**Kick-off: small oil-free diaphragm vacuum pump for the laboratory bench**

Laboratories need a small mains pump for filtration, solid-phase extraction, degassing and aspiration. Many now tie up a large shared pump for these jobs. We want a cased, single-user diaphragm pump that evacuates, and that also delivers mild pressure from its outlet. We plan to build 5,000 a year.

**Performance on 230 V, 50 Hz**
- Free flow of air: at least 5 L/min.
- Ultimate vacuum: 120 mbar absolute or lower.
- Outlet pressure: 2 bar gauge.
- It may run for hours at a stretch.

**Size and mass**
- It shares a crowded bench: at most 185 mm long, 100 mm wide and 160 mm high, with everything that sticks out.
- People carry it between benches: at most 2.2 kg.

**What it connects to**
- Gas: two female G 1/8 ports to ISO 228, for fittings with studs up to 8 mm long. It is delivered ready for hose of 4 mm bore.
- Mains: a detachable cord with an IEC 60320 C13 connector.

**Surroundings**
- Room and gas at 5 to 40 °C. The gas may carry water and ethanol vapour; liquid is caught in a trap upstream.
- The outside is wiped with 70% ethanol. Small spills on the top must run off and not into the case.
- Protection to IP20.

**Use and upkeep**
- Switched on and off from the front with one finger, at no more than 10 N.
- The laboratory changes the wearing parts of the gas path itself, with one screwdriver and without opening the part of the case that holds the mains wiring.

Layout, materials, processes and suppliers are open. Please come back with a design, and a verdict on each of these points.

# The design

## What the gas asks of the drive

A small mains induction motor turns at about 2,700 rpm. At that speed 5 L/min needs 1.85 mL a turn. Valves and hoses take their share, so I aim for about 3 mL.

- **Sweep:** a chamber of 37 mm, with an effective diameter that I estimate at 32 mm (804 mm²), and a stroke of 3.6 mm give 804 × 3.6 = 2.9 mL. That is 7.8 L/min before losses.
- **Vacuum:** 120 mbar needs a volume ratio of 1013 / 120 = 8.4. The rubber yields under vacuum and may leave only 2.5 mL of sweep, so the dead volume must stay under 2.5 / 7.4 = 0.34 mL.
- **Pressure:** I size the gas parts for 2.4 bar, a fifth above the duty. The rod then carries 0.24 × 804 = 193 N; I use 240 N for the peak.
- **Motor:** at 2 bar each turn takes 3.5 × 0.101 × 2,900 × (2.97^0.286 − 1) = 375 N mm. That is a mean torque of 60 N mm, or 17 W at the shaft, close to what a 60 W shaded-pole motor gives.

## Fitting a long motor into a narrow case

| Choice | Alternative | Why it loses |
|---|---|---|
| Shaft lengthwise, head on top | Shaft crosswise | The shaft alone is 113 mm; the width limit is 100 mm |
| | Head and straight hose barbs to the side | 73 mm from shaft to barb tip plus half the 64 mm motor is 105 mm, before any wall |
| Domed diaphragm | Flat diaphragm under a flat roof | Its 6.25 mm free web would stretch to 7.2 mm each turn, 15%; the dome rises 2.2 mm and falls 1.4 mm past its rim, which needs 6% at most |
| Shaded-pole motor | Brushed DC motor with a supply | Brushes wear and spark, and a torn diaphragm lets ethanol vapour into the case |
| Head screwed to the crankcase through a slot in the roof | Head clamped on the roof | Roof and paint would enter the gap above the diaphragm |

Motor and shaft weigh 1.145 kg of the 2.2 kg allowed, so a much larger motor is out.

## Keeping the dead volume small

The chamber's roof follows the diaphragm's upper face, with a gap of 0.2 mm over its flat at top dead centre. With the valve passages the dead volume is about 0.25 mL. A gap of 0.5 mm would add 0.3 × 452 = 0.14 mL over the 24 mm flat alone, and miss the vacuum target. Casting, rod and bearing cannot hold that gap unaided, so shims under the diaphragm set it in steps of 0.1 mm.

The diaphragm is moulded round a steel stud. The stud's 24.5 mm head holds the flat down under vacuum, and a dished steel support carries the web under pressure. The rod has no other guide, and rocks about 3 degrees each way.

## An eccentric large enough for its shaft

The shaft is 8 mm and the throw 1.8 mm. On a 15 mm bearing seat the eccentric's thin side is 7.5 − 1.8 − 4.0 = 1.7 mm. A 12 mm seat would leave 0.2 mm. Hence the 6902 bearing. At 240 N and a rating of about 4.3 kN it lasts (4,300 / 240)³ = 5,750 million turns, or 35,000 hours. A counterweight of 130 g mm balances the turning parts and about half of what goes up and down.

## Valves and seals that set their own squeeze

Two identical rubber discs serve as inlet and outlet valve, with their seats on opposite sides of the joint. The plates and the barbs' flanges meet hard, so nobody can overtighten the rubber:

- diaphragm bead: 3 mm in a 2.4 mm groove, 20%
- valve rims: 1.5 mm in 1.2 mm, 20%
- port rings: 1.2 mm in 0.95 mm, 21%

Gas at 2.4 bar out to the bead's edge lifts the head with 0.24 × 1,412 = 339 N, or 85 N for each of four M3 screws, on top of the clamping.

## A case that is wired open and closed from its ends

Two aluminium extrusions lap at a seam 36 mm above the bench. The pump hangs from the upper one on two countersunk screws, and a bracket on the floor carries the motor's rear. Floor ribs keep the supply leads in ducts. Moulded caps close the ends; their ribs line up both shells. A fan on the rear shaft draws air through both grilles, inside a ring on the rear cap that also keeps leads off the blades. A collar with a foam gasket closes the roof's slot round the head. A bead of alkoxy-curing silicone, which spares the PC-ABS, seals the caps along the tongue, across both ends of the roof and down the sides; a ring of it lies under the heads of the two countersunk screws.

## Pieces and processes at 5,000 a year

| Pieces | Material | Process | What it asks of the shape |
|---|---|---|---|
| Shells | Aluminium 6063-T6 | Extruded, sawn, drilled or milled, powder coated | Constant section, open screw ports, masked earth seats |
| Caps, cover | PC-ABS V0 | Injection moulded | 2 mm walls, draft |
| Head and intermediate plates | PPS-GF40 | Injection moulded | Coring between ribs; unscrewing cores for the ports |
| Fan, barbs | PA6-GF30 | Injection moulded | Blades that do not overlap; an unscrewing sleeve for the barb's thread |
| Diaphragm; valves | EPDM; FKM | Compression moulded | Rounded web; parting clear of the seats |
| Crankcase, rod | Aluminium A380 | Die-cast, machined | Draft, stock on seats |
| Eccentric, stud | 11SMnPb30 | Turned | Lead-ins |
| Counterweight | Sintered steel | Pressed, sintered | Two levels, one through bore |
| Support; bracket; crankcase cover | DC01; DX51D; 5052-H32 | Stamped | Even thickness |
| Gasket | EPDM foam | Die-cut | One closed ring |

Bought: motor with thermal switch, bearing, C14 inlet with fuse, two-pole rocker switch, rings, shims, feet, fasteners and sealant. The switch is ordered at 7.5 N. It breaks both poles, since many mains plugs can be turned round.

## Assembly from the crankcase outwards

1. Screw the motor to the crankcase; fit fan and circlip.
2. Join rod, bearing, eccentric and counterweight, push them onto the shaft, and tighten the set screw through the chamber's opening.
3. Close the crankcase; screw in the diaphragm with its support and shims.
4. Fix bracket and earth leads to the lower shell; hang the pump in the upper shell, with sealant under the screws' heads, set both on the lower one, and screw the motor to the bracket and the earth lead to the crankcase.
5. Wire the caps, lay the sealant, close them and wipe off what squeezes out.
6. Add intermediate plate, valves, cover and head plate, then rings and barbs.

## Verdict on each target

| Target | Verdict |
|---|---|
| 5,000 a year | Not shown yet: processes and tooling suit it, but the time to shim and test each pump has to be worked out |
| 5 L/min | To be tested; 64% of the geometric 7.8 L/min is enough, but the barbs' 2 mm bore throttles |
| 120 mbar | To be tested; I estimate 80 to 100 mbar, the higher figure with the widest gap and soft rubber |
| 2 bar | To be tested; motor torque is the narrowest margin. The 17 W leave out fan and friction, so the sum has to be completed and set against the maker's torque curve before release |
| Hours at a stretch | To be tested for winding temperature and diaphragm life |
| 185 × 100 × 160 mm | Met: 165 × 90 × 141 mm, with rocker and barbs; 19 mm of height are left for a relief valve |
| 2.2 kg | To be weighed: about 2.0 kg, without the relief valve |
| G 1/8, 8 mm studs | Met: ports 9 mm deep |
| 4 mm hose | Met: barbs with crests of 4.5 and 5 mm |
| C13 cord | Met: C14 inlet |
| 5 to 40 °C, water and ethanol | To be tested on diaphragm, valves and barbs, and for wiping on the PC-ABS caps and cover |
| Spills on top | To be tested; the cover squeezes its gasket by a third, but the 0.1 mm joints beside the front cap's tongue run on 7.5 mm ahead of it, and both caps merely butt against the roof's ends, so bare joints would draw liquid in. The sealant fills them: a 1.5 mm bead brings 1.8 mm³ to each millimetre, where the tongue's joint takes 0.1 × 3 = 0.3 mm³ and a butt that gapes by 0.3 mm takes 0.3 × 2.5 = 0.8 mm³. The head screws pass inside the gasket on split washers, which must give way to sealing ones; each screw also needs a sealing ring where the two plates meet, since liquid reaches that bare joint through the 0.3 mm gap between cover and head. Spills must also run off over the grilles without getting in |
| IP20 | Met: widest grille gap 6.9 mm against a 12.5 mm probe |
| Switch, 10 N | To be tested; ordered at 7.5 N, and friction may add 1 N |
| Upkeep | Not met yet; four screws free head, valves and plate, and the diaphragm unscrews by its rim, but a new one may need other shims. All diaphragms, first ones and spares, must be sorted to one height, so that each pump keeps its shims; how closely has to be worked out from the 0.2 mm gap, of which the rocking of the flat's edge takes 0.1 mm, and the change of diaphragm then tested |

Trade-offs, of which stalling and endurance stay open:

- The motor may stall if started against pressure, so lines must be vented first. The buyer has yet to be asked whether that will do; if not, the outlet needs an unloading valve.
- Each pump has to be shimmed and tested.
- Whoever opens the case for a repair must cut the sealant and renew it.
- The rubber strains by roughly a quarter at the edge of the stud's head, and the support overhangs its 8 mm shims by 13 mm. Both need an endurance run.
- A warm aluminium rod loosens its grip on the bearing, so that joint also gets retaining compound.

There is no relief valve, and that I do not accept: a blocked outlet may pass the 2.4 bar that the gas parts are sized for. The outlet needs one that opens above 2 bar, passes the full flow below 2.4 bar and blows off outside the case; it may cost height. Switch and thermal switch spark too, if seldom: whether the fan thins the vapour from a torn diaphragm enough has to be worked out.

I have yet to work the valve, the sealant, the head screws' sealing washers and rings, and the diaphragms' tolerance into the model that follows, and will not release it without them.

design.py (build123d, millimetres) builds the pieces and their assembly, and ends with product, the parts list, where each made piece names the folder of its shop programs. Its other words: bodies: what moves as one, the first standing still; joins: how the copies of a body hold; joints: a tree, each at 0 in the pose drawn; holds_by: the pair that keeps a setting, or hand, or load; stops: copies that meet at the end of a range; loops: pins that close a linkage; followers: pushed along until they touch; springs: their two ends; cables: drawn only; order: each copy with the way it comes from, and how far; show: about six seconds of the product at work; comes_out: pulls right out; flexes: a piece that bends as the hinge; pushed: stays until it is moved on; limbs: a latch, tab or flap that bends as part of its piece; yearly: how many are made in a year; spec: the ratings, loads, sizes and flows of such a product; turn: leaves its place by turning. Part 1 of 2:

FILE: design.py
"""Cased mini diaphragm vacuum pump and compressor: 6 L/min, 100 mbar absolute, 2.4 bar, 230 V."""
from math import cos, radians, tan

from build123d import *


DRAFT, PLAY, SNUG, M3_CLEAR, M4_CLEAR = 1, 0.3, 0.1, 3.4, 4.5
NUT_H, WAVE_T, SPRING_WASHER = 3.2, 0.5, (3.1, 5.6, 1)  # M4 nut, wave washers as fitted, DIN 7980 M3

# Case: two extruded shells
WIDTH, SHELL_L, FLOOR, SEAM, TOP, WALL, CORNER = 90, 136, 3, 36, 106, 2.5, 2.5
HEIGHT, MIDDLE = TOP - FLOOR, (TOP + FLOOR) / 2
CAP_SCREW_X, CAP_SCREW_Z = 40, (19, 89)
PORT_D, PORT_BORE, PORT_SLIT = 6.4, 2.3, 1.3  # screw ports along the shells
LAP_T, LAP_H, LAP_PLAY = 1.5, 3, 0.5  # the lower shell laps inside the upper
ROOF_T, CABLE_RIB_X, CABLE_RIB = 3, 33.5, (1.5, 8)  # a rib along each side of the floor makes a duct for the leads
SLOT_W, SLOT_R = 47, 6
SCALLOP_D = 14  # finger room on both sides of the intermediate plate, under the cover
HANGER_X, HANGER_Y = 26.5, -5.5
HANGER_HEAD, HANGER_SINK = 7.5, 8.4  # DIN 965 M4 and the countersink in which it lies flush
FOOT_D, FOOT_X, FOOT_Y = 16, 33, 54
FLOOR_STUD, ROOF_STUD, LUG_T, LUG_L = (20, -25), (0, -3.5), 0.8, 13.5  # each shell has its own earth stud

# End caps: z points out of the case, y is the height over the bench
CROWN, BOW_R, CAP_EDGE, CAP_SIDE, CAP_WALL, RECESS = 11.5, 150, 2, 3, 2, 2
PANEL_TOP, BROW = 35.5, 100.5
AXIS_Z, GRILLE_D, BAR_X, BAR_W = 68, 64, 16.5, 2
LOUVRES, LOUVRE_PITCH, LOUVRE_T = 7, 8.5, 1.6
CAP_SEAT, CAP_CBORE, CAP_HOLE = 3.5, 7, 3.6
PANEL_Z, PAD, PAD_TOP, BEZEL, ROCK = 19.5, (34, 30.5), 12.5, (24, 21), 20
SWITCH_CUTOUT, SWITCH_DEPTH, SWITCH_TAB, TAB_L, CATCH = (22, 19.2), 14, (5, 4), 7, 0.7
INLET_SEAT, INLET_CUTOUT, INLET_DEPTH = 9.5, (31.2, 27.2), 17
INLET_TABS = {"live": (8, 7), "neutral": (8, -7), "earth": (-8, 0)}
LOCATOR, LOCATOR_L, LOCATOR_X, LOCATOR_Z = (1.5, 4), 3, 31, (28, 50)  # ribs that reach into both shells
WING, WING_X = (5, 1.2), 24  # the tongue laps under the roof on both sides
SHROUD_D, SHROUD_T, SHROUD_L = 65, 1.4, 16  # a ring round the fan ducts the air and keeps the leads off the blades

# Inside the bought switch, for each pole: a sprung plunger in the rocker rides over the pivot of a contact blade. Depths run from the rocker's axis
TRUNNION, WELL, SOCKET, SOCKET_BORE, SPRING_SEAT = (2, 20.6), (6, 11, 12.5), (4.4, 8), 3, 1.2
PLUNGER_D, PLUNGER_L, PLUNGER_LIFT, SWITCH_FORCE = 2.8, 5.5, 0.6, 7.5
SPRING_D, SPRING_WIRE, SPRING_COILS, SPRING_FREE, SPRING_RATE = 2.8, 0.35, 9, 10, 1.15
CONTACT_BLADE, EAR, EAR_GAP, PIVOT_D, PIVOT_DEPTH, TILT = (5.6, 10, 0.5), (2.4, 4.1), 5.4, 1, 10.5, 15
CRADLE, CONTACT_R = (1.6, 1.75), 1
NOSE_DEPTH = (PIVOT_DEPTH * cos(radians(TILT)) - CONTACT_BLADE[2] - PLUNGER_D / 2) / cos(radians(TILT + ROCK / 2)) + PLUNGER_D / 2
CONTACT_DEPTH = PIVOT_DEPTH + SWITCH_TAB[1] * tan(radians(TILT)) + CONTACT_R / cos(radians(TILT))
SPRING_L = SPRING_SEAT + NOSE_DEPTH - PLUNGER_L

# Head
HEAD_Y, HEAD_W, SHOULDER, HEAD_TOP = -34.5, 43, 110.5, 119
DECK, JOINT, PLATE_W, LEDGE_W = 102, 107.5, 41, 45  # the intermediate plate: its faces, and its widths above and below the roof's level
HEAD_PEGS, DECK_PEGS = {(-6, -14): 2.4, (6, 14): 3.2}, [(-21, 12.5), (21, 12.5)]  # they centre the plates, which close one way only
PEG_L, DECK_PEG_HOLE = 2.5, 2.5
RIBS, RIB_PITCH, RIB_W, RIB_H, RIB_NOTCH = 9, 4.9, 2.6, 1, (18, 16)
BOLT_PITCH, BOLT_SINK = 35, 2
BARB_PITCH, G18_D, G18_PITCH, G18_L, PORT_DEPTH = 20, 9.73, 0.907, 7, 9  # ISO 228 G 1/8 ports, deep enough for studs of 8
ORING, GLAND = (9.5, 1.2), (12.6, 0.95)
BARB_H, BARB_AF, FLANGE_D, STEM_D, CREST_D, BARB_BORE = 21, 11, 13.5, 4, 5, 2  # for hose of 4 mm bore
COVER_D, COVER_FLAT, COVER_RIM = 70, 26, 2
GASKET_T, COVER_LIFT, COVER_LAND = 1.5, 1, 1.5  # the cover squeezes its foam gasket by a third, on the roof and on the plate's ledge
VALVE_D, VALVE_RIM_D, VALVE_RIM_T, VALVE_GAP = 11.5, 8.5, 1.5, 1.2  # the rim is squeezed by a fifth
FLAP_D, FLAP_T, FLAP_ROOT, FLAP_WEB, FLAP_WEB_PITCH, VALVE_LIFT = 6, 0.9, 3.5, 1.2, 2.6, 7
SEAT_HOLE, POCKET, POCKET_HOLE, POCKET_PITCH, LAND_D = 3, (7.4, 1.3), 2.4, 4.8, 15
CORING, CORING_RIB, CORING_PITCH = (38.4, 37), 1.6, 12

# Drive: z points forward along the shaft from the head's axis, y up
THROW, SHAFT_D, SHAFT_FLAT, SHAFT_COLLAR, LEAD_IN = 1.8, 8, 3.5, 11, 0.4
# The diaphragm is 70 Shore A and sweeps 3 mL a turn over 0.25 mL of dead space. Its stud's head reaches under the whole flat,
# and keeps the rubber from being drawn into the chamber under vacuum.
CHAMBER_D, PISTON_D, DOME, TOP_GAP = 37, 24, 2.2, 0.2
BEAD, GROOVE, WEB_T, LIP_R = (39.2, 42.4, 3), (39, 44, 2.4), 1.2, 1  # bead and groove: inside, outside, height
CENTRE_T, STUD_BOSS, STUD_HEAD, STUD_L, SHIM_T, SHIMS = 4.2, (15, 2.2), (24.5, 1), 10.5, 0.5, 4
SUPPORT_D, SUPPORT_FLAT, SUPPORT_T, SUPPORT_HOLE = 34, 16, 1.5, 4.2
DISH, DISH_R, CREST_R, WEB_FALL, SUPPORT_FALL = 36, 7, 3.5, 15, 50  # the support rises under the web and rolls away from it
BEARING = (15, 28, 7)  # 6902, sealed, with C3 play for its two tight seats (m5 and N7)
ROD_D, ROD_T, ROD_W, ROD_LIP, ROD_BORE, ROD_TAP, ROD_DRAFT, ROD_STOCK = 34, 8, 10, 25, 27.98, 8.5, 3, 0.6
COLLAR_D, COLLAR_L, SEAT_D, SEAT_L, SEAT_FLAT, ECCENTRIC_BORE = 18, 8, 15.01, 15, 6.5, 8.02
WEIGHT_R, WEIGHT_T, WEIGHT_HUB, WEIGHT_BOSS_D, WEIGHT_PLAY = 18.5, 6, 22, 18.5, 0.04
CASE_L, CASE_W, CASE_WALL, CASE_BACK, CASE_FLOOR, CASE_CEILING = 46, 43, 3, 4, -22.5, 29
CASE_DRAFT, CORE_DRAFT, STOCK = 0.8, 1.3, 1.1
RAIL, HANGER, RAIL_L, CHANNEL_W = (10.4, 8), (8.8, 6.5), 58, LEDGE_W + 2 * PLAY
LID_SCREWS, LID, LID_Y, LID_R, LID_T = (51, 40), (60, 57), 3.5, 3, 1.5
EARTH_BOSS, BOSS_L, BOSS_TAP, VENT_D = (14, -30.5), 14, 9, 3
SPIGOT_D, MOTOR_SEAT, MOTOR_PITCH, MOTOR_TAB, STACK_END = 24, 40, 28, (8, -40), 50
BRACKET, BRACKET_T, BRACKET_FORK = (64, 18, 37.5), 2, (42, 9.5)  # carries the motor's rear end on the floor; the fork clears the coil
BRACKET_X, BRACKET_Y, BRACKET_Z, BRACKET_SLOT = 26.5, 11, 30.5, 6  # its slots take up the shells' and the motor's tolerances
FAN_D, FAN_HUB, FAN_L, FAN_Z, BLADES, BLADE_ANGLE, BLADE_T = 62, 14, 10, -93, 5, 25, 1.6
CLIP, TAIL = (6, 12, 0.7), 2.5  # DIN 6799 behind the fan
STUD_Z = DECK + DOME - CENTRE_T
ROD_L = STUD_Z - SUPPORT_T - SHIMS * SHIM_T - (AXIS_Z + THROW)
WEIGHT_BOSS, SET_SCREW_Z = SEAT_L - BEARING[2] - WEIGHT_T, (ROD_T + COLLAR_L) / 2
DECK_Y, RAIL_Y = DECK - AXIS_Z, TOP - ROOF_T - AXIS_Z
FLAT_L, BRACKET_FACE = SEAT_L - BEARING[2] + PLAY, HEAD_Y + CASE_L / 2 + STACK_END

UP = (Align.CENTER, Align.CENTER, Align.MIN)
DOWN = (Align.CENTER, Align.CENTER, Align.MAX)
BOLTS = GridLocations(BOLT_PITCH, BOLT_PITCH, 2, 2).local_locations
BARBS = GridLocations(BARB_PITCH, 0, 2, 1).local_locations  # outlet on the left, inlet on the right
POLES = GridLocations(2 * SWITCH_TAB[0], 0, 2, 1).local_locations
HANGERS = [(side * HANGER_X, HANGER_Y) for side in (-1, 1)]
CAP_SCREWS = [(side * CAP_SCREW_X, z) for z in CAP_SCREW_Z for side in (-1, 1)]
LID_HOLES = GridLocations(*LID_SCREWS, 2, 2).local_locations
MOTOR_HOLES = GridLocations(MOTOR_PITCH, MOTOR_PITCH, 2, 2).local_locations
STACK_HOLES = [Pos(side * BRACKET_X, FLOOR + WALL + BRACKET_Z - AXIS_Z, -STACK_END) for side in (-1, 1)]
FLOOR_STUDS = [FLOOR_STUD, *((side * BRACKET_X, BRACKET_FACE + BRACKET_Y) for side in (-1, 1))]


def downward(z):
    """A sketch plane at height z that looks down; y stays, x is mirrored."""
    return Plane((0, 0, z), (-1, 0, 0), (0, 0, -1))


def turned(points):
    """A body of revolution about z from its half section (r, z)."""
    with BuildPart() as body:
        with BuildSketch(Plane.XZ):
            Polygon(*points, align=None)
        revolve()
    return body.part


def shell_room(play=0):
    with BuildSketch() as room:
        with Locations((0, FLOOR + WALL + play)):
            RectangleRounded(WIDTH - 2 * (WALL + play), HEIGHT - WALL - ROOF_T - 2 * play, 1, align=(Align.CENTER, Align.MIN))
    return room.sketch


def shell_section(upper):
    with BuildSketch() as section:
        with Locations((0, MIDDLE)):
            RectangleRounded(WIDTH, HEIGHT, CORNER)
        add(shell_room(), mode=Mode.SUBTRACT)
        split(bisect_by=Plane.XZ.offset(-SEAM), keep=Keep.BOTTOM if upper else Keep.TOP)
        fillet([v for v in section.vertices() if abs(v.Y - SEAM) < 0.01 and abs(v.X) > WIDTH / 2 - 0.01], 0.5)
        with Locations((CAP_SCREW_X, CAP_SCREW_Z[upper])):
            Circle(PORT_D / 2)
            Rectangle(PORT_D / 2, PORT_D, align=(Align.MIN, Align.CENTER))
            Circle(PORT_BORE / 2, mode=Mode.SUBTRACT)
            Rectangle(PORT_D, PORT_SLIT, align=(Align.MAX, Align.CENTER), mode=Mode.SUBTRACT)
        if not upper:
            with Locations((WIDTH / 2 - WALL - LAP_PLAY - LAP_T, SEAM)):
                Rectangle(LAP_T, 2 * LAP_H, align=(Align.MIN, Align.CENTER))
                Rectangle(LAP_T + LAP_PLAY, LAP_H, align=(Align.MIN, Align.MAX))
            with Locations((CABLE_RIB_X, FLOOR)):
                RectangleRounded(CABLE_RIB[0], WALL + CABLE_RIB[1], 0.6, align=(Align.MIN, Align.MIN))
        split(bisect_by=Plane.YZ)
        mirror(about=Plane.YZ)
    return section.sketch


def make_lower_shell():
    with BuildPart() as shell:
        with BuildSketch(Plane.XZ):
            add(shell_section(False))
        extrude(amount=SHELL_L / 2, both=True)
        with Locations([(x, y, FLOOR) for x, y in FLOOR_STUDS]):
            Cylinder(2, WALL, align=UP, mode=Mode.SUBTRACT)
    return shell.part


def make_upper_shell():
    with BuildPart() as shell:
        with BuildSketch(Plane.XZ):
            add(shell_section(True))
        extrude(amount=SHELL_L / 2, both=True)
        with BuildSketch(Plane.XY.offset(TOP)):  # the head stands in a slot that is open to the front
            with Locations((0, HEAD_Y + SLOT_W / 2)):
                RectangleRounded(SLOT_W, SHELL_L, SLOT_R, align=(Align.CENTER, Align.MAX))
            with Locations((-SLOT_W / 2, HEAD_Y), (SLOT_W / 2, HEAD_Y)):
                Circle(SCALLOP_D / 2)
        extrude(amount=-ROOF_T, mode=Mode.SUBTRACT)
        with Locations([(x, y, TOP) for x, y in HANGERS]):
            CounterSinkHole(M4_CLEAR / 2, HANGER_SINK / 2, ROOF_T, 90)
        with Locations((*ROOF_STUD, TOP)):
            Hole(2, ROOF_T)
    return shell.part


def bow(depth):
    """All that lies behind a cap's bowed face by more than depth."""
    return Solid.make_cylinder(BOW_R - depth, 2 * HEIGHT, Plane((0, MIDDLE - HEIGHT, CROWN - BOW_R), (0, 0, -1), (0, 1, 0)))


def locators():
    with BuildSketch() as ribs:
        with Locations([(side * (WIDTH / 2 - WALL), z) for side in (-1, 1) for z in LOCATOR_Z]):
            Rectangle(*LOCATOR, rotation=90)
        with Locations([(side * LOCATOR_X, z) for side in (-1, 1) for z in (FLOOR + WALL, TOP - ROOF_T)]):
            Rectangle(*LOCATOR)
    return ribs.sketch


def cap_room(seat):
    """The hollow behind a cap, which leaves an even wall under the grille, the panel and its flat seat."""
    with BuildSketch() as inside:
        with Locations((0, MIDDLE)):
            RectangleRounded(WIDTH - 2 * WALL, HEIGHT - 2 * WALL, 1)
        with Locations(CAP_SCREWS):
            Circle(CAP_CBORE / 2 + 1.5, mode=Mode.SUBTRACT)
    with BuildPart() as grille:
        extrude(inside.sketch, amount=CROWN, taper=DRAFT)
        add(bow(RECESS + CAP_WALL), mode=Mode.INTERSECT)
    with BuildPart() as room:
        with BuildSketch():
            add(inside.sketch)
            split(bisect_by=Plane.XZ.offset(CAP_WALL - PANEL_TOP))
        extrude(amount=min(seat, CROWN + 0.5) - CAP_WALL, taper=DRAFT)
        add(bow(CAP_WALL), mode=Mode.INTERSECT)
        with BuildSketch():
            with Locations((0, PANEL_Z)):
                RectangleRounded(PAD[0] - 2 * CAP_WALL, PAD[1] - 2 * CAP_WALL, 1)
        extrude(amount=seat - CAP_WALL, taper=DRAFT)
        add(grille.part)
        extrude(locators(), amount=CROWN, taper=-DRAFT / 2, mode=Mode.SUBTRACT)
    return room.part


def louvred_cap():
    """The outside that both caps share: a bowed plate with grooves between its louvres and a round grille."""
    louvres = [AXIS_Z + LOUVRE_PITCH * (k - (LOUVRES - 1) / 2) for k in range(LOUVRES)]
    with BuildPart() as wall:  # stands behind the grooves, open between the bars of the grille
        add(bow(RECESS))
        with BuildSketch(downward(CROWN)):
            with Locations((0, AXIS_Z)):
                Circle(GRILLE_D / 2)
                with GridLocations(2 * BAR_X, 0, 2, 1):
                    Rectangle(BAR_W, GRILLE_D, mode=Mode.SUBTRACT)
                with GridLocations(2 * BAR_X + 6, louvres[-1] - louvres[0] + 6, 2, 2):
                    Rectangle(6, 6, mode=Mode.SUBTRACT)
        extrude(amount=CROWN, taper=DRAFT, mode=Mode.SUBTRACT)
    with BuildPart() as grooves:
        with BuildSketch(downward(CROWN + 0.5)):
            with Locations((0, PANEL_TOP)):
                Rectangle(WIDTH + 10, BROW - PANEL_TOP, align=(Align.CENTER, Align.MIN))
            with Locations([(0, z) for z in louvres]):
                Rectangle(WIDTH + 20, LOUVRE_T, mode=Mode.SUBTRACT)
        extrude(amount=CROWN, taper=DRAFT)
        add(wall.part, mode=Mode.SUBTRACT)
    with BuildPart() as cap:
        with BuildSketch():
            with Locations((0, MIDDLE)):
                RectangleRounded(WIDTH, HEIGHT, CORNER)
        extrude(amount=CROWN + 1, taper=DRAFT)
        add(bow(0), mode=Mode.INTERSECT)
        fillet(cap.faces().sort_by(Axis.Z)[-1].edges(), CAP_EDGE)
        for side in (-1, 1):  # both upright edges are bevelled
            split(bisect_by=Plane((side * WIDTH / 2, 0, CAP_SIDE), z_dir=(side, 0, 1.2)), keep=Keep.BOTTOM)
        extrude(locators() & shell_room(SNUG), amount=LOCATOR_L, dir=(0, 0, -1), taper=3)
        add(grooves.part, mode=Mode.SUBTRACT)
        with Locations([(x, y, CAP_SEAT) for x, y in CAP_SCREWS]):
            Cone(CAP_CBORE / 2, CAP_CBORE / 2 + 0.1, 5, align=UP, mode=Mode.SUBTRACT)
            Hole(CAP_HOLE / 2, CAP_SEAT)
    return cap.part


def make_front_cap():
    wings = [(side * WING_X, TOP - ROOF_T - WING[1]) for side in (-1, 1)]
    with BuildPart() as room:
        add(cap_room(PAD_TOP))
        with BuildSketch():  # the wings' roots
            with Locations(wings):
                Rectangle(WING[0], ROOF_T, align=(Align.CENTER, Align.MIN))
        extrude(amount=CROWN, taper=-DRAFT / 2, mode=Mode.SUBTRACT)
    with BuildPart() as cap:
        add(louvred_cap())
        with BuildSketch(Plane.XY.offset(CROWN - 3)):  # the switch's pad
            with Locations((0, PANEL_Z)):
                RectangleRounded(*PAD, CORNER)
        extrude(amount=PAD_TOP - CROWN + 3, taper=DRAFT)
        add(room.part, mode=Mode.SUBTRACT)
        with BuildSketch(downward(0)):  # a tongue fills the slot up to the head, and carries the gasket's front
            with Locations((0, TOP)):
                Rectangle(SLOT_W - 2 * SNUG, ROOF_T, align=(Align.CENTER, Align.MAX))
            with Locations((0, TOP - WALL)):
                Rectangle(2 * WING_X - WING[0], ROOF_T, align=(Align.CENTER, Align.MAX), mode=Mode.SUBTRACT)
            with Locations(wings):
                Rectangle(*WING, align=(Align.CENTER, Align.MIN))
        extrude(amount=SHELL_L / 2 + HEAD_Y - CASE_L / 2 - PLAY, taper=DRAFT / 2)
        with Locations((0, PANEL_Z, PAD_TOP)):
            Box(*SWITCH_CUTOUT, CAP_WALL, align=DOWN, mode=Mode.SUBTRACT)
    return cap.part


def make_rear_cap():
    inner, outer, lean = SHROUD_D / 2, SHROUD_D / 2 + SHROUD_T, (SHROUD_L + CROWN) * tan(radians(DRAFT / 2))
    with BuildPart() as shroud:
        with Locations((0, AXIS_Z)):
            add(turned([(inner, -SHROUD_L), (outer, -SHROUD_L), (outer + lean, CROWN), (inner - lean, CROWN)]))
        add(bow(RECESS + CAP_WALL / 2), mode=Mode.INTERSECT)
    with BuildPart() as cap:
        add(louvred_cap())
        with Locations((0, 0, INLET_SEAT)):  # a flat seat for the mains inlet
            Box(WIDTH, PANEL_TOP + 0.5, CROWN, align=(Align.CENTER, Align.MIN, Align.MIN), mode=Mode.SUBTRACT)
        add(cap_room(INLET_SEAT), mode=Mode.SUBTRACT)
        with Locations((0, PANEL_Z, INLET_SEAT)):
            Box(*INLET_CUTOUT, CAP_WALL, align=DOWN, mode=Mode.SUBTRACT)
        add(shroud.part)
    return cap.part


def cover_body(inset=0):
    """The cover as a solid: a bevelled disc with a flat toward the front."""
    radius, flat, high, bevel = COVER_D / 2 - inset, COVER_FLAT - inset, SHOULDER - TOP - inset, COVER_FLAT - HEAD_W / 2
    rim = COVER_RIM - 0.7 * inset
    with BuildPart() as body:
        add(turned([(0, 0), (radius, 0), (radius - 0.1, rim), (radius - bevel + inset, high), (0, high)]))
        with BuildSketch(Plane.YZ):
            Polygon((-flat, 0), (COVER_D, 0), (COVER_D, high), (-flat + bevel - inset, high), (-flat + 0.1, rim), align=None)
        extrude(amount=COVER_D, both=True, mode=Mode.INTERSECT)
    return body.part


def make_cover():
    opening = PLATE_W + 2 * PLAY
    with BuildPart() as hollow:  # leaves two lands for the gasket, at the rim and round the opening
        add(cover_body(CAP_WALL))
        with BuildSketch():
            with Locations((0, opening / 2 + COVER_LAND)):
                RectangleRounded(opening + 2 * COVER_LAND, COVER_D, 2 + COVER_LAND, align=(Align.CENTER, Align.MAX))
        extrude(amount=SHOULDER - TOP, mode=Mode.SUBTRACT)
    with BuildPart() as cover:
        add(cover_body())
        add(hollow.part, mode=Mode.SUBTRACT)
        with BuildSketch():
            RectangleRounded(opening, opening, 2)
        extrude(amount=SHOULDER - TOP, mode=Mode.SUBTRACT)
        split(bisect_by=Plane.XY.offset(COVER_LIFT))
    return cover.part


def gasket_outline():
    with BuildSketch() as outline:
        Circle(COVER_D / 2 - PLAY)
        split(bisect_by=Plane.XZ.offset(COVER_FLAT - PLAY), keep=Keep.BOTTOM)
        RectangleRounded(PLATE_W + 2 * PLAY, PLATE_W + 2 * PLAY, 2, mode=Mode.SUBTRACT)
    return outline.sketch


def make_cover_gasket():
    """Closed-cell EPDM foam, stuck under the cover. It closes the slot all round the head against spills."""
    with BuildPart() as gasket:
        extrude(gasket_outline(), amount=GASKET_T, dir=(0, 0, 1))
    return gasket.part


def valve_room(seat):
    """Half of a valve's room, from the plates' joint at z = 0 upward: a seat round one hole, or a pocket with two."""
    with BuildPart() as room:
        Cylinder(VALVE_D / 2 + 0.25, VALVE_GAP / 2, align=UP)
        if seat:
            with Locations((0, 0, FLAP_T / 2)):  # the flap lies flat on it
                Cylinder(FLAP_D / 2 - 0.5, 1, align=UP, mode=Mode.SUBTRACT)
            Cylinder(SEAT_HOLE / 2, JOINT - DECK, align=UP)
        else:
            Cylinder(POCKET[0] / 2, POCKET[1], align=UP)
            with GridLocations(POCKET_PITCH, 0, 2, 1):
                Cylinder(POCKET_HOLE / 2, JOINT - DECK, align=UP)
    return room.part


def coring(depth):
    """Pockets between the ribs of both head plates, clear of valve lands, screw bosses and pegs."""
    lean = depth * tan(radians(DRAFT))
    with BuildPart() as pockets:
        with BuildSketch():
            Rectangle(*CORING)
            with GridLocations(CORING_PITCH, 0, 2, 1):
                Rectangle(CORING_RIB, PLATE_W, mode=Mode.SUBTRACT)
        extrude(amount=depth, taper=DRAFT)
        for places, r in ((BARBS, LAND_D / 2), (BOLTS, 4), (list(HEAD_PEGS), 3)):
            with Locations(places):
                Cone(r, r + lean, depth, align=UP, mode=Mode.SUBTRACT)
    return pockets.part


def make_head_plate():
    step, face = SHOULDER - JOINT, HEAD_TOP - JOINT
    with BuildSketch(Plane.XY.offset(face)) as ribs:
        with GridLocations(RIB_PITCH, 0, RIBS, 1):
            Rectangle(RIB_W, HEAD_W - 1)
        with GridLocations(HEAD_W, HEAD_W, 2, 2):
            Rectangle(*RIB_NOTCH, mode=Mode.SUBTRACT)
    with BuildPart() as plate:
        with BuildSketch(Plane.XY.offset(step)):
            RectangleRounded(HEAD_W, HEAD_W, 0.6)
        extrude(amount=face - step, taper=DRAFT)
        with BuildSketch(downward(step)):  # the step that the cover is trapped under
            RectangleRounded(PLATE_W, PLATE_W, 2)
        extrude(amount=step, taper=DRAFT)
        extrude(ribs.sketch, amount=RIB_H, taper=15)
        add(coring(face - 2.5), mode=Mode.SUBTRACT)
        with Locations(Pos(Z=face + RIB_H)), Locations(BARBS):
            Cylinder(FLANGE_D / 2 + 0.7, RIB_H, align=DOWN)
            CounterBoreHole(G18_D / 2, GLAND[0] / 2, GLAND[1], PORT_DEPTH)
        with Locations(Pos(Z=face)), Locations(BOLTS):
            CounterBoreHole(M3_CLEAR / 2, 3, BOLT_SINK + SPRING_WASHER[2])
        for place, d in HEAD_PEGS.items():
            with Locations(place):
                Cone(d / 2 + SNUG, d / 2, face - 3, align=UP, mode=Mode.SUBTRACT)
        add([BARBS[0] * valve_room(False), BARBS[1] * valve_room(True)], mode=Mode.SUBTRACT)
    return plate.part


def crown(top, rim):
    """Half section of the diaphragm's upper face, and of the chamber's roof: flat at the height top, curving down to rim."""
    with BuildLine() as face:
        flat = Line((0, top), (PISTON_D / 2, top))
        Spline(flat @ 1, (CHAMBER_D / 2, rim), tangents=((1, 0), (1, 0)))
    return face.line


def peg(d):
    return turned([(0, 0), (d / 2, 0), (d / 2 - 0.05, PEG_L - LEAD_IN), (d / 2 - LEAD_IN, PEG_L), (0, PEG_L)])


def make_intermediate_plate():
    high, ledge = JOINT - DECK, TOP - DECK
    with BuildPart() as plate:
        with BuildSketch(Plane.XY.offset(ledge / 2)):
            RectangleRounded(LEDGE_W, LEDGE_W, (LEDGE_W - BOLT_PITCH) / 2)
        extrude(amount=ledge / 2, both=True, taper=DRAFT)
        with BuildSketch(Plane.XY.offset(ledge)):
            RectangleRounded(PLATE_W, PLATE_W, 2)
        extrude(amount=high - ledge, taper=DRAFT)
        with BuildSketch(Plane.XZ):  # the chamber's roof
            with BuildLine():
                add(crown(DOME + TOP_GAP, 0))
                Polyline((CHAMBER_D / 2, 0), (0, 0), (0, DOME + TOP_GAP))
            make_face()
        revolve(mode=Mode.SUBTRACT)
        with Locations(BOLTS):
            Hole(M3_CLEAR / 2)
        top = Pos(Z=high) * Rot(X=180)
        pockets = mirror(coring(high - ledge), Plane.XY.offset(high / 2), mode=Mode.PRIVATE)
        add([pockets, BARBS[0] * top * valve_room(True), BARBS[1] * top * valve_room(False)], mode=Mode.SUBTRACT)
        add([Pos(x, y, high) * peg(d) for (x, y), d in HEAD_PEGS.items()])
        add([Pos(x, y) * Rot(X=180) * peg(DECK_PEG_HOLE - 2 * SNUG) for x, y in DECK_PEGS])
    return plate.part


def make_valve_plate():
    with BuildPart() as valve:
        with BuildSketch():  # the rim is the port's seal
            Circle(VALVE_D / 2)
            Circle(VALVE_RIM_D / 2, mode=Mode.SUBTRACT)
        extrude(amount=VALVE_RIM_T / 2, both=True)
        with BuildSketch():  # the centre hangs on two webs
            Circle(FLAP_D / 2)
            with GridLocations(FLAP_WEB_PITCH, 0, 2, 1):
                Rectangle(FLAP_WEB, VALVE_RIM_D / 2 + 0.5, align=(Align.CENTER, Align.MAX))
        extrude(amount=FLAP_T / 2, both=True)
    return valve.part


def barb_bore():
    return turned([(0, -G18_L), (2.9, -G18_L), (2.7, 1.5), (BARB_BORE / 2 + 0.16, 3), (BARB_BORE / 2, BARB_H), (0, BARB_H)])


def make_hose_barb():
    stem, crest, r = STEM_D / 2, CREST_D / 2, G18_D / 2
    with BuildPart() as barb:
        with BuildSketch(Plane.XY.offset(1)):
            RegularPolygon(BARB_AF / 2, 6, major_radius=False)
        extrude(amount=4)
        Cone(BARB_AF / 2 + 5, BARB_AF / 2, 5, align=UP, mode=Mode.INTERSECT)
        add(turned([(0, -G18_L), (r - 0.6, -G18_L), (r, 0.6 - G18_L), (r, 0), (FLANGE_D / 2, 0), (FLANGE_D / 2, 1), (stem + 0.5, 1), (stem + 0.5, 5),
                    (stem + 0.1, 5.8), (stem + 0.1, 10), (stem + 0.25, 10.2), (stem, 12), (stem, 15.5), (crest, 15.7), (crest, 16.5), (stem - 0.15, BARB_H), (0, BARB_H)]))
        add(barb_bore(), mode=Mode.SUBTRACT)
    return barb.part


def dish(drop, fall):
    """Half section of the support's upper face, or of the face that lies drop under it, over the crest until it slopes down by fall."""
    with BuildLine() as face:
        flat = Line((0, -drop), (SUPPORT_FLAT / 2, -drop))
        rise = JernArc(flat @ 1, flat % 1, DISH_R + drop, DISH)
        crest = JernArc(rise @ 1, rise % 1, CREST_R - drop, -DISH - fall)
    return face.line, crest


def make_diaphragm():
    """Moulded in the shape of the chamber's roof, and thick toward the middle; z = 0 is the underside of its stud's boss."""
    edge, inner, outer, deck = CHAMBER_D / 2, BEAD[0] / 2, BEAD[1] / 2, DECK - STUD_Z
    top, under = deck + (BEAD[2] - GROOVE[2]) / 2, deck - WEB_T
    back, crest = dish(0, WEB_FALL)
    with BuildPart() as diaphragm:
        with BuildSketch(Plane.XZ):
            with BuildLine():
                add([crown(CENTRE_T, deck), back])
                Spline(crest @ 1, (edge, under), tangents=(crest % 1, (1, 0)))
                Polyline((edge, deck), (inner, deck), (inner, top), (outer, top), (outer, top - BEAD[2]), (inner, top - BEAD[2]), (inner, under), (edge, under))
                Line((0, 0), (0, CENTRE_T))
            make_face()
        revolve()
        add(make_diaphragm_stud(), mode=Mode.SUBTRACT)
    return diaphragm.part


def make_diaphragm_stud():
    """The rubber wraps under its head, and the support clamps it there."""
    with BuildPart() as stud:
        with Locations((0, 0, STUD_BOSS[1])):
            Cylinder(STUD_HEAD[0] / 2, STUD_HEAD[1], align=UP)
        chamfer(stud.edges().filter_by(GeomType.CIRCLE), PLAY)
        Cylinder(STUD_BOSS[0] / 2, STUD_BOSS[1], align=UP)
        Cylinder(2, STUD_L, align=DOWN)
        chamfer(stud.edges().sort_by(Axis.Z)[0], 0.5)
    return stud.part


def support_side(drop, level):
    """All that lies between the height level and the support's upper face, or the face that lies drop under it."""
    face, crest = dish(drop, SUPPORT_FALL)
    with BuildPart() as side:
        with BuildSketch(Plane.XZ):
            with BuildLine():
                add(face)
                end = PolarLine(crest @ 1, 6, -SUPPORT_FALL) @ 1
                Polyline(end, (end.X, level), (0, level), (0, -drop))
            make_face()
        revolve()
    return side.part


def make_diaphragm_support():
    with BuildPart() as support:
        Cylinder(SUPPORT_D / 2, 10)
        add([support_side(0, 10), support_side(SUPPORT_T, -10)], mode=Mode.SUBTRACT)
        Hole(SUPPORT_HOLE / 2)
    return support.part


def rod_core():
    """The rod's eye as cast, with stock in the bearing seat."""
    seat, lip, z = BEARING[1] / 2 - 0.3, ROD_LIP / 2, ROD_T / 2 - BEARING[2] + 0.3
    return turned([(0, -ROD_T / 2), (lip, -ROD_T / 2), (lip + 0.1, z), (seat - 0.4, z), (seat, ROD_T / 2), (0, ROD_T / 2)])


def rod_casting():
    with BuildPart() as rod:
        with BuildSketch() as outline:
            Circle(ROD_D / 2)
            Rectangle(ROD_W, ROD_L + ROD_STOCK, align=(Align.CENTER, Align.MIN))
            fillet(outline.vertices().filter_by(lambda v: 1 < v.Y < ROD_D / 2), 5)
        extrude(amount=ROD_T / 2, both=True, taper=ROD_DRAFT)
        add(rod_core(), mode=Mode.SUBTRACT)
    return rod.part


def make_connecting_rod():
    with BuildPart() as rod:
        add(rod_casting())
        split(bisect_by=Plane.XZ.offset(-ROD_L))
        with Locations((0, 0, ROD_T / 2)):
            Cylinder(ROD_BORE / 2, BEARING[2], align=DOWN, mode=Mode.SUBTRACT)
            Cone(ROD_BORE / 2, ROD_BORE / 2 + LEAD_IN, LEAD_IN, align=DOWN, mode=Mode.SUBTRACT)
        with Locations(Plane.ZX.offset(ROD_L)):
            Cylinder(2, ROD_TAP, align=DOWN, mode=Mode.SUBTRACT)
            Cylinder(1.65, ROD_TAP + 2, align=DOWN, mode=Mode.SUBTRACT)
    return rod.part


def make_eccentric():
    """About the bearing's axis; z = 0 is the shoulder. Its free end is pushed home on the shaft's collar, which centres the rod under the chamber."""
    with BuildPart() as eccentric:
        Cylinder(COLLAR_D / 2, COLLAR_L, align=UP)
        Cylinder(SEAT_D / 2, SEAT_L, align=DOWN)
        chamfer(eccentric.edges().sort_by(Axis.Z)[0], LEAD_IN)
        with Locations((0, -SEAT_FLAT, -SEAT_L)):  # sets the counterweight opposite the throw
            Box(SEAT_D, 2, FLAT_L, align=(Align.CENTER, Align.MAX, Align.MIN), mode=Mode.SUBTRACT)
        with Locations(downward(-SEAT_L) * Pos(0, THROW)):
            CounterSinkHole(ECCENTRIC_BORE / 2, ECCENTRIC_BORE / 2 + LEAD_IN, counter_sink_angle=90)
        with Locations(Plane.XZ * Pos(0, COLLAR_L / 2)):
            Cylinder(2, COLLAR_D, align=UP, mode=Mode.SUBTRACT)
    return eccentric.part


def weight_outline():
    with BuildSketch() as outline:
        with Locations((0, THROW)):
            Circle(WEIGHT_R)
            Rectangle(2 * WEIGHT_R, WEIGHT_R, align=(Align.CENTER, Align.MAX), mode=Mode.SUBTRACT)
        Circle(WEIGHT_HUB / 2)
        fillet(outline.vertices().filter_by(lambda v: abs(v.Y - THROW) < 0.01), 1.5)
    return outline.sketch


def weight_bore():
    with BuildSketch() as bore:
        Circle(SEAT_D / 2 + WEIGHT_PLAY)
        split(bisect_by=Plane.XZ.offset(SEAT_FLAT + WEIGHT_PLAY), keep=Keep.BOTTOM)
    return bore.sketch


def make_counterweight():
    """Balances eccentric, bearing, the rod's eye and a good half of what goes up and down: 130 g mm."""
    with BuildPart() as weight:
        extrude(weight_outline(), amount=-WEIGHT_T)
        Cylinder(WEIGHT_BOSS_D / 2, WEIGHT_BOSS, align=UP)
        extrude(weight_bore(), amount=SEAT_L, both=True, mode=Mode.SUBTRACT)
    return weight.part


def chamber_core():
    """The opening under the diaphragm as cast."""
    return Plane.ZX.offset(CASE_CEILING - 2) * Solid.make_cone(CHAMBER_D / 2 - 0.9, CHAMBER_D / 2 - 0.1, 12)


def crankcase_room():
    with BuildPart() as room:
        with BuildSketch(downward(CASE_L / 2)):
            with Locations((0, CASE_FLOOR)):
                RectangleRounded(CASE_W, CASE_CEILING - CASE_FLOOR, 3, align=(Align.CENTER, Align.MIN))
        extrude(amount=CASE_L - CASE_BACK, taper=CORE_DRAFT)
        fillet(room.faces().sort_by(Axis.Z)[0].edges(), 1)
    return room.part


def crankcase_casting():
    side, floor, rail, top = CASE_W / 2 + CASE_WALL, CASE_FLOOR - CASE_WALL, HANGER_X + RAIL[0] / 2, RAIL_Y + STOCK
    half = [(side, floor), (side, top - RAIL[1]), (rail, top - RAIL[1]), (rail, top), (CHANNEL_W / 2, top), (CHANNEL_W / 2 - 3, DECK_Y + STOCK)]
    with BuildPart() as case:
        with BuildSketch(downward(CASE_L / 2)) as section:  # two rails bear under the upper shell
            Polygon(*half, *((-x, y) for x, y in reversed(half)), align=None)
            fillet(section.vertices().group_by(Axis.Y)[0], 5)
            fillet(section.vertices().filter_by(lambda v: v.Y > 0), 1.5)
        extrude(amount=CASE_L, taper=CASE_DRAFT)
        with BuildSketch(downward(-CASE_L / 2)):  # and end in the hanging lugs
            with Locations([(x, RAIL_Y + 0.4) for x, _ in HANGERS]):
                RectangleRounded(*HANGER, 1.2, align=(Align.CENTER, Align.MAX))
        extrude(amount=RAIL_L - CASE_L, taper=CASE_DRAFT)
        with BuildSketch(downward(CASE_L / 2)):
            with Locations(LID_HOLES):
                Circle(3.5)
            with Locations((-EARTH_BOSS[0], EARTH_BOSS[1] + 2)):
                SlotCenterToCenter(4, 8, rotation=90)
        extrude(amount=BOSS_L, taper=2)
        add(crankcase_room(), mode=Mode.SUBTRACT)
        with Locations((0, 0, -CASE_L / 2 - 0.5)):  # stock on the motor's seat and in its bore
            Box(MOTOR_SEAT, MOTOR_SEAT, 0.5, align=UP)
            Cone(SPIGOT_D / 2 - 0.45, SPIGOT_D / 2 - 0.25, CASE_BACK + 0.5, align=UP, mode=Mode.SUBTRACT)
        add(chamber_core(), mode=Mode.SUBTRACT)
    return case.part


def make_crankcase():
    deck, rails = Plane.ZX.offset(DECK_Y), Plane.ZX.offset(RAIL_Y)
    with BuildPart() as case:
        add(crankcase_casting())
        split(bisect_by=rails, keep=Keep.BOTTOM)
        with Locations(deck):
            Box(2 * RAIL_L, CHANNEL_W, 5, align=UP, mode=Mode.SUBTRACT)
            Cylinder(CHAMBER_D / 2, 7, align=DOWN, mode=Mode.SUBTRACT)
            Cylinder(GROOVE[1] / 2, WEB_T, align=DOWN, mode=Mode.SUBTRACT)
            with Locations(BOLTS):
                Cylinder(1.5, 7, align=DOWN, mode=Mode.SUBTRACT)
            with Locations([(-y, x) for x, y in DECK_PEGS]):
                Cylinder(DECK_PEG_HOLE / 2, PEG_L + 0.5, align=DOWN, mode=Mode.SUBTRACT)
        lip = case.edges().filter_by(GeomType.CIRCLE).filter_by(lambda e: abs(e.radius - CHAMBER_D / 2) < 0.01).group_by(Axis.Y)[-1]
        fillet(lip, LIP_R)  # the web bends over this edge
        with BuildSketch(deck):  # the groove for the diaphragm's bead
            Circle(GROOVE[1] / 2)
            Circle(GROOVE[0] / 2, mode=Mode.SUBTRACT)
        extrude(amount=-GROOVE[2], mode=Mode.SUBTRACT)
        with Locations([rails * Pos(HEAD_Y - y, x) for x, y in HANGERS]):
            Cylinder(2, 8, align=DOWN, mode=Mode.SUBTRACT)
        with Locations((0, 0, -CASE_L / 2)):
            Box(MOTOR_SEAT, MOTOR_SEAT, 1, align=DOWN, mode=Mode.SUBTRACT)
        Hole(SPIGOT_D / 2)
        with Locations(MOTOR_HOLES):
            Hole(M4_CLEAR / 2)
        with Locations(Pos(Z=CASE_L / 2)):
            for places, d, core in ((LID_HOLES, 3, 2.5), (EARTH_BOSS, 4, 3.3)):
                with Locations(places):
                    Cylinder(d / 2, BOSS_TAP, align=DOWN, mode=Mode.SUBTRACT)
                    Cylinder(core / 2, BOSS_TAP + 2, align=DOWN, mode=Mode.SUBTRACT)
        with Locations(Plane.YZ):  # the vent lies in the side, so that nothing drips on the leads
            Cylinder(VENT_D / 2, CASE_W, align=DOWN, mode=Mode.SUBTRACT)
    return case.part


def make_crankcase_cover():
    with BuildPart() as lid:
        with BuildSketch():
            with Locations((0, LID_Y)):
                RectangleRounded(*LID, LID_R)
            with Locations(LID_HOLES):
                Circle(M3_CLEAR / 2, mode=Mode.SUBTRACT)
        extrude(amount=LID_T)
    return lid.part


def blade_plan():
    with BuildSketch() as plan:
        Polygon((5, -2.5), (FAN_D / 2, -12), (FAN_D / 2, 12), (5, 2.5), align=None)
        Circle(FAN_D / 2 - 0.01, mode=Mode.INTERSECT)
        fillet(plan.vertices().filter_by(lambda v: v.X > FAN_D / 3 and abs(v.Y) > 1), 4)
    return plan.sketch


def make_fan():
    with BuildPart() as blade:
        extrude(blade_plan(), amount=FAN_L, both=True)
        Box(2 * FAN_D, FAN_D, BLADE_T, rotation=(BLADE_ANGLE, 0, 0), mode=Mode.INTERSECT)
    with BuildPart() as fan:
        with BuildSketch():
            Circle(FAN_HUB / 2)
        extrude(amount=FAN_L / 2, both=True, taper=DRAFT)
        with PolarLocations(0, BLADES):
            add(blade.part)
        with BuildSketch():  # grips the shaft and its flat
            Circle(SHAFT_D / 2 - 0.03)
            split(bisect_by=Plane.XZ.offset(SHAFT_FLAT), keep=Keep.BOTTOM)
        extrude(amount=FAN_L, both=True, mode=Mode.SUBTRACT)
        chamfer(fan.faces().filter_by(Plane.XY).sort_by(Axis.Z)[-1].inner_wires()[0].edges(), LEAD_IN)
    return fan.part


def make_motor_bracket():
    """y = 0 lies on the motor's stack, z = 0 on the floor."""
    width, long, high = BRACKET
    with BuildPart() as bracket:
        with BuildSketch(Plane.YZ) as section:
            Polygon((0, 0), (long, 0), (long, BRACKET_T), (BRACKET_T, BRACKET_T), (BRACKET_T, high), (0, high), align=None)
            fillet(section.vertices().sort_by_distance((0, 0))[0], 2 * BRACKET_T)
            fillet(section.vertices().sort_by_distance((BRACKET_T, BRACKET_T))[0], BRACKET_T)
        extrude(amount=width / 2, both=True)
        with BuildSketch(Plane.XZ):
            with Locations((0, BRACKET_FORK[1])):
                RectangleRounded(BRACKET_FORK[0], high, BRACKET_T, align=(Align.CENTER, Align.MIN))
            with Locations((-BRACKET_X, BRACKET_Z), (BRACKET_X, BRACKET_Z)):
                SlotOverall(BRACKET_SLOT, M4_CLEAR, rotation=90)
        extrude(amount=-BRACKET_T, mode=Mode.SUBTRACT)
        with BuildSketch():
            with Locations((-BRACKET_X, BRACKET_Y), (BRACKET_X, BRACKET_Y)):
                SlotOverall(BRACKET_SLOT, M4_CLEAR, rotation=90)
        extrude(amount=BRACKET_T, mode=Mode.SUBTRACT)
        fillet(bracket.edges().filter_by(Axis.Y).group_by(Axis.Z)[-1] + bracket.edges().filter_by(Axis.Z).group_by(Axis.Y)[-1], BRACKET_T)
    return bracket.part


def make_motor():
    """Bought: z = 0 is its mounting face. Brackets, lamination stack, coil and two tabs."""
    with BuildPart() as motor:
        Cylinder(SPIGOT_D / 2 - 0.025, 11, align=UP)
        with Locations((0, 0, 11)):
            Hole(SHAFT_COLLAR / 2 + PLAY, 3.5)
        Box(MOTOR_SEAT, MOTOR_SEAT, 8, align=DOWN)
        Cylinder(14, 62, align=DOWN)
        with Locations((0, 0, -5)):
            Box(58, 14, 52, align=DOWN)
        with Locations((0, -8, -15)):
            Box(64, 64, STACK_END - 15, align=DOWN)
        with BuildSketch(Plane.YZ):
            with Locations((-36, -32.5)):
                RectangleRounded(28, 51, 5)
        extrude(amount=18, both=True)
        with Locations([(side * MOTOR_TAB[0], MOTOR_TAB[1], 0) for side in (-1, 1)]):
            Box(4.8, 0.8, TAB_L, align=DOWN)
        Hole(SHAFT_D / 2 + 0.05)
        with Locations(MOTOR_HOLES):
            Cylinder(2, 8, align=DOWN, mode=Mode.SUBTRACT)
        with Locations(STACK_HOLES):
            Cylinder(2, 10, align=UP, mode=Mode.SUBTRACT)
    return motor.part


def make_motor_shaft():
    nose, hub = ROD_T / 2 + COLLAR_L + 0.5, FAN_Z - FAN_L / 2
    with BuildPart() as shaft:
        with Locations((0, 0, nose)):
            Cylinder(SHAFT_D / 2, nose - hub + TAIL, align=DOWN)
        chamfer(shaft.edges().filter_by(GeomType.CIRCLE), LEAD_IN)
        with Locations((0, 0, ROD_T / 2 - SEAT_L)):
            Cylinder(SHAFT_COLLAR / 2, 4, align=DOWN)
        with Locations((0, -SHAFT_FLAT, nose + TAIL), (0, -SHAFT_FLAT, hub + FAN_L)):
            Box(SHAFT_D, 2, FAN_L + TAIL, align=(Align.CENTER, Align.MAX, Align.MAX), mode=Mode.SUBTRACT)
        with Locations((0, 0, hub - CLIP[2] - 0.05)):
            add(make_ring(CLIP[0], CLIP[1], CLIP[2] + 0.05), mode=Mode.SUBTRACT)
    return shaft.part


def snap_in(flange, cutout, depth, tabs):
    """The body of a bought panel part: flange on z = 0, two catches behind the panel, 4.8 mm tabs."""
    with BuildPart() as body:
        with BuildSketch():
            RectangleRounded(*flange, 1)
        extrude(amount=2)
        Box(cutout[0] - 0.2, cutout[1] - 0.2, depth, align=DOWN)
        with BuildSketch(Plane.XZ):
            x = cutout[0] / 2
            Polygon((x + CATCH, -CAP_WALL), (-x - CATCH, -CAP_WALL), (0.1 - x, -7), (x - 0.1, -7), align=None)
        extrude(amount=3, both=True)
        with Locations([(x, y, -depth) for x, y in tabs]):
            Box(4.8, 0.8, TAB_L, align=DOWN)
    return body.part


def make_switch():
    with BuildPart() as switch:
        add(snap_in(BEZEL, SWITCH_CUTOUT, SWITCH_DEPTH, [(i * SWITCH_TAB[0], j * SWITCH_TAB[1]) for i in (-1, 1) for j in (-1, 1)]))
        with Locations((0, 0, -3.2)):
            Box(18.8, 15.4, 6, align=UP, mode=Mode.SUBTRACT)
        Cylinder((TRUNNION[0] + SNUG) / 2, TRUNNION[1] + SNUG, rotation=(0, 90, 0), mode=Mode.SUBTRACT)
        with Locations(POLES):
            Box(*WELL, align=DOWN, mode=Mode.SUBTRACT)
            with Locations((0, 0, -WELL[2])):  # the motor's terminal ends in a cradle for the blade
                Box(WELL[0], *CRADLE, align=UP)
            with Locations((0, 0, -PIVOT_DEPTH)):
                Cylinder(PIVOT_D / 2, WELL[0], rotation=(0, 90, 0), mode=Mode.SUBTRACT)
            with Locations([(0, side * SWITCH_TAB[1], -CONTACT_DEPTH) for side in (-1, 1)]):  # the supply's contact, and opposite it a dead rest
                Sphere(CONTACT_R)
    return switch.part


def make_switch_rocker():
    with BuildPart() as rocker:
        with BuildSketch(Plane.YZ):
            with BuildLine():
                Polyline((-7, 3.6), (-7, -2), (7, -2), (7, 3.6))
                ThreePointArc((7, 3.6), (0, 2.7), (-7, 3.6))
            make_face()
        extrude(amount=9.2, both=True)
        Cylinder(TRUNNION[0] / 2, TRUNNION[1], rotation=(0, 90, 0))
        with Locations(POLES), Locations((0, 0, -SOCKET[1])):
            Cylinder(SOCKET[0] / 2, SOCKET[1], align=UP)
            Cylinder(SOCKET_BORE / 2, SOCKET[1] + SPRING_SEAT, align=UP, mode=Mode.SUBTRACT)
    return rocker.part


def make_switch_plunger():
    with BuildPart() as plunger:
        Cylinder(PLUNGER_D / 2, PLUNGER_L - PLUNGER_D / 2, align=DOWN)
        with Locations((0, 0, PLUNGER_D / 2 - PLUNGER_L)):
            Sphere(PLUNGER_D / 2)
    return plunger.part


def make_contact_blade():
    """Rocks on its bead. The rocker's socket lies between its ears, and tears a stuck contact open."""
    with BuildPart() as blade:
        Cylinder(PIVOT_D / 2, CONTACT_BLADE[0], rotation=(0, 90, 0))
        split(bisect_by=Plane.XY, keep=Keep.BOTTOM)
        Box(*CONTACT_BLADE, align=UP)
        with GridLocations(0, EAR_GAP + CONTACT_BLADE[2], 1, 2):
            Box(EAR[0], CONTACT_BLADE[2], EAR[1], align=UP)
    return blade.part


def make_mains_inlet():
    """IEC 60320 C14 with a fuse drawer, lying on its side: pins 4 x 2, 14 apart, earth 4 off and longer."""
    with BuildPart() as inlet:
        add(snap_in((34, 30), INLET_CUTOUT, INLET_DEPTH, INLET_TABS.values()))
        with BuildSketch(Plane.XY.offset(2)):
            Polygon((13.5, 12.2), (2, 12.2), (-3, 7.2), (-3, -7.2), (2, -12.2), (13.5, -12.2), align=None)
        extrude(amount=-17, mode=Mode.SUBTRACT)
        for x, y, length in ((7, -7, 12), (7, 7, 12), (3, 0, 15)):
            with Locations((x, y, -15)):
                Box(4, 2, length, align=UP)
        with Locations((-9.5, 0, 2)):
            Box(10, 25, 1, align=DOWN, mode=Mode.SUBTRACT)
            Box(9, 24, 1, align=DOWN)
    return inlet.part


def make_screw(d, length, head, high, point=0, sink=0):
    """A pan head screw with a cross recess; with high = 0, one that lies flush in the countersink sink."""
    tip = [(0.3, -length), (d / 2, point - length)] if point else [(0.39 * d, -length), (d / 2, 0.12 * d - length)]
    top = [(d / 2, 0), (head / 2, 0), (head / 2, 0.45 * high), (0.42 * head, 0.8 * high), (0.29 * head, high)] if high else [(d / 2, (d - sink) / 2), (head / 2, (head - sink) / 2), (head / 2, 0)]
    with BuildPart() as screw:
        add(turned([(0, -length), *tip, *top, (0, high)]))
        with BuildSketch(Plane.XY.offset(high)):
            Rectangle(d, 0.25 * d)
            Rectangle(0.25 * d, d)
        extrude(amount=-0.4 * d, taper=8, mode=Mode.SUBTRACT)
    return screw.part


def make_ring(bore, outside, high):
    return turned([(bore / 2, 0), (outside / 2, 0), (outside / 2, high), (bore / 2, high)])

def make_earth_lug():
    with BuildPart() as lug:
        add(make_ring(4.3, 8, LUG_T))
        with Locations((3, 0, 0)):
            Box(4, 3, LUG_T, align=(Align.MIN, Align.CENTER, Align.MIN))
        with Locations(Plane.YZ.offset(LUG_L) * Pos(0, 2 * LUG_T)):
            Cylinder(2 * LUG_T, 7, align=DOWN)
    return lug.part


def make_nut(nylon=0):
    with BuildPart() as nut:
        with BuildSketch():
            RegularPolygon(3.5, 6, major_radius=False)
            Circle(2, mode=Mode.SUBTRACT)
        extrude(amount=NUT_H)
        add(make_ring(4, 6.6, NUT_H + nylon))
    return nut.part


def make_circlip():
    with BuildPart() as clip:
        add(make_ring(*CLIP))
        Box(CLIP[1], 5.3, 2, align=(Align.MIN, Align.CENTER, Align.CENTER), mode=Mode.SUBTRACT)
    return clip.part


FRONT = Pos(0, -SHELL_L / 2) * Rot(X=90)
REAR = Rot(Z=180) * FRONT
SWITCH, INLET = FRONT * Pos(0, PANEL_Z, PAD_TOP), REAR * Pos(0, PANEL_Z, INLET_SEAT)
ROCKER, HEAD = SWITCH * Rot(X=ROCK / 2), Pos(0, HEAD_Y)
PLUNGERS = [ROCKER * pole * Pos(Z=PLUNGER_L - NOSE_DEPTH) for pole in POLES]
PIVOTS = [SWITCH * pole * Pos(Z=-PIVOT_DEPTH) * Rot(X=-TILT) for pole in POLES]
DRIVE = Pos(0, HEAD_Y, AXIS_Z) * Rot(X=90)
CRANK, MOTOR, FACE = DRIVE * Rot(Z=180), DRIVE * Pos(Z=-CASE_L / 2), DRIVE * Pos(Z=CASE_L / 2)
PIN = CRANK * Pos(0, -THROW)
BARB_Z, RING_Z = HEAD_TOP + RIB_H, ROD_T / 2 - BEARING[2]
STAR, ROOF = Pos(*FLOOR_STUD, FLOOR + WALL), Pos(*ROOF_STUD, TOP - ROOF_T) * Rot(X=180)
LUGS = [STAR * Rot(Z=90), STAR * Pos(Z=LUG_T + NUT_H) * Rot(Z=-90), STAR * Pos(Z=2 * LUG_T + NUT_H) * Rot(Z=50), FACE * Pos(*EARTH_BOSS) * Rot(Z=-30), ROOF]
MOTOR_SEATS, LID_SEATS = [MOTOR * hole * Pos(Z=CASE_BACK) for hole in MOTOR_HOLES], [FACE * hole * Pos(Z=LID_T) for hole in LID_HOLES]
MOTOR_SEATS += [MOTOR * hole * Rot(X=180) * Pos(Z=BRACKET_T) for hole in STACK_HOLES]
NUT_SEATS = [LUGS[k] * Pos(Z=LUG_T) for k in (2, 4)] + [Pos(x, y, FLOOR + WALL + BRACKET_T) for x, y in FLOOR_STUDS[1:]]

if __name__ == "__main__":
    barb, valve, lug = make_hose_barb(), make_valve_plate(), make_earth_lug()
    cap_screw, head_screw, lid_screw = make_screw(2.9, 13, 5.5, 2.4, 2.3), make_screw(3, 20, 5.6, 2.4), make_screw(3, 8, 5.6, 2.4)
    motor_screw, hanger_screw = make_screw(4, 10, 8, 3.1), make_screw(4, 10, HANGER_HEAD, 0, sink=HANGER_SINK)
    o_ring, foot = Torus(sum(ORING) / 2, ORING[1] / 2), Cone(FOOT_D / 2 - 1, FOOT_D / 2, FLOOR, align=DOWN)
    assembly = Compound(children=[
        make_lower_shell(),  # Lower shell-1
        make_upper_shell(),  # Upper shell-1
        FRONT * make_front_cap(),  # Front cap-1
        REAR * make_rear_cap(),  # Rear cap-1
        *[end * Pos(x, y, CAP_SEAT) * cap_screw for end in (FRONT, REAR) for x, y in CAP_SCREWS],  # Cap screw
        *[Pos(x * FOOT_X, y * FOOT_Y, FLOOR) * foot for x in (-1, 1) for y in (-1, 1)],  # Foot
        SWITCH * make_switch(),  # Switch-1
        ROCKER * make_switch_rocker(),  # Switch rocker-1
        *[place * make_ring(SPRING_D - 2 * SPRING_WIRE, SPRING_D, SPRING_L) for place in PLUNGERS],  # Switch spring
        *[place * make_switch_plunger() for place in PLUNGERS],  # Switch plunger
        *[place * make_contact_blade() for place in PIVOTS],  # Contact blade
        INLET * make_mains_inlet(),  # Mains inlet-1
        *[Pos(x, y, FLOOR) * Cylinder(2, 15, align=UP) for x, y in FLOOR_STUDS],  # Floor stud
        ROOF * Pos(Z=-ROOF_T) * Cylinder(2, 10, align=UP),  # Roof stud-1
        *[place * lug for place in LUGS],  # Earth lug
        STAR * Pos(Z=LUG_T) * make_nut(),  # Earth nut-1
        *[seat * make_nut(nylon=1.8) for seat in NUT_SEATS],  # Lock nut
        LUGS[3] * Pos(Z=LUG_T + WAVE_T) * make_screw(4, 8, 8, 3.1),  # Earth screw-1
        *[seat * make_ring(4.3, 9, WAVE_T) for seat in (*MOTOR_SEATS, LUGS[3] * Pos(Z=LUG_T))],  # Wave washer M4
        *[seat * make_ring(3.2, 7, WAVE_T) for seat in LID_SEATS],  # Wave washer M3
        DRIVE * make_crankcase(),  # Crankcase-1
        *[Pos(x, y, TOP) * hanger_screw for x, y in HANGERS],  # Mounting screw
        FACE * make_crankcase_cover(),  # Crankcase cover-1
        *[seat * Pos(Z=WAVE_T) * lid_screw for seat in LID_SEATS],  # Cover screw
        MOTOR * make_motor(),  # Motor-1
        CRANK * make_motor_shaft(),  # Motor shaft-1
        Pos(0, BRACKET_FACE, FLOOR + WALL) * make_motor_bracket(),  # Motor bracket-1
        *[seat * Pos(Z=WAVE_T) * motor_screw for seat in MOTOR_SEATS],  # Motor screw
        CRANK * Pos(Z=FAN_Z) * make_fan(),  # Fan-1
        DRIVE * Pos(Z=FAN_Z - FAN_L / 2 - CLIP[2]) * make_circlip(),  # Circlip-1
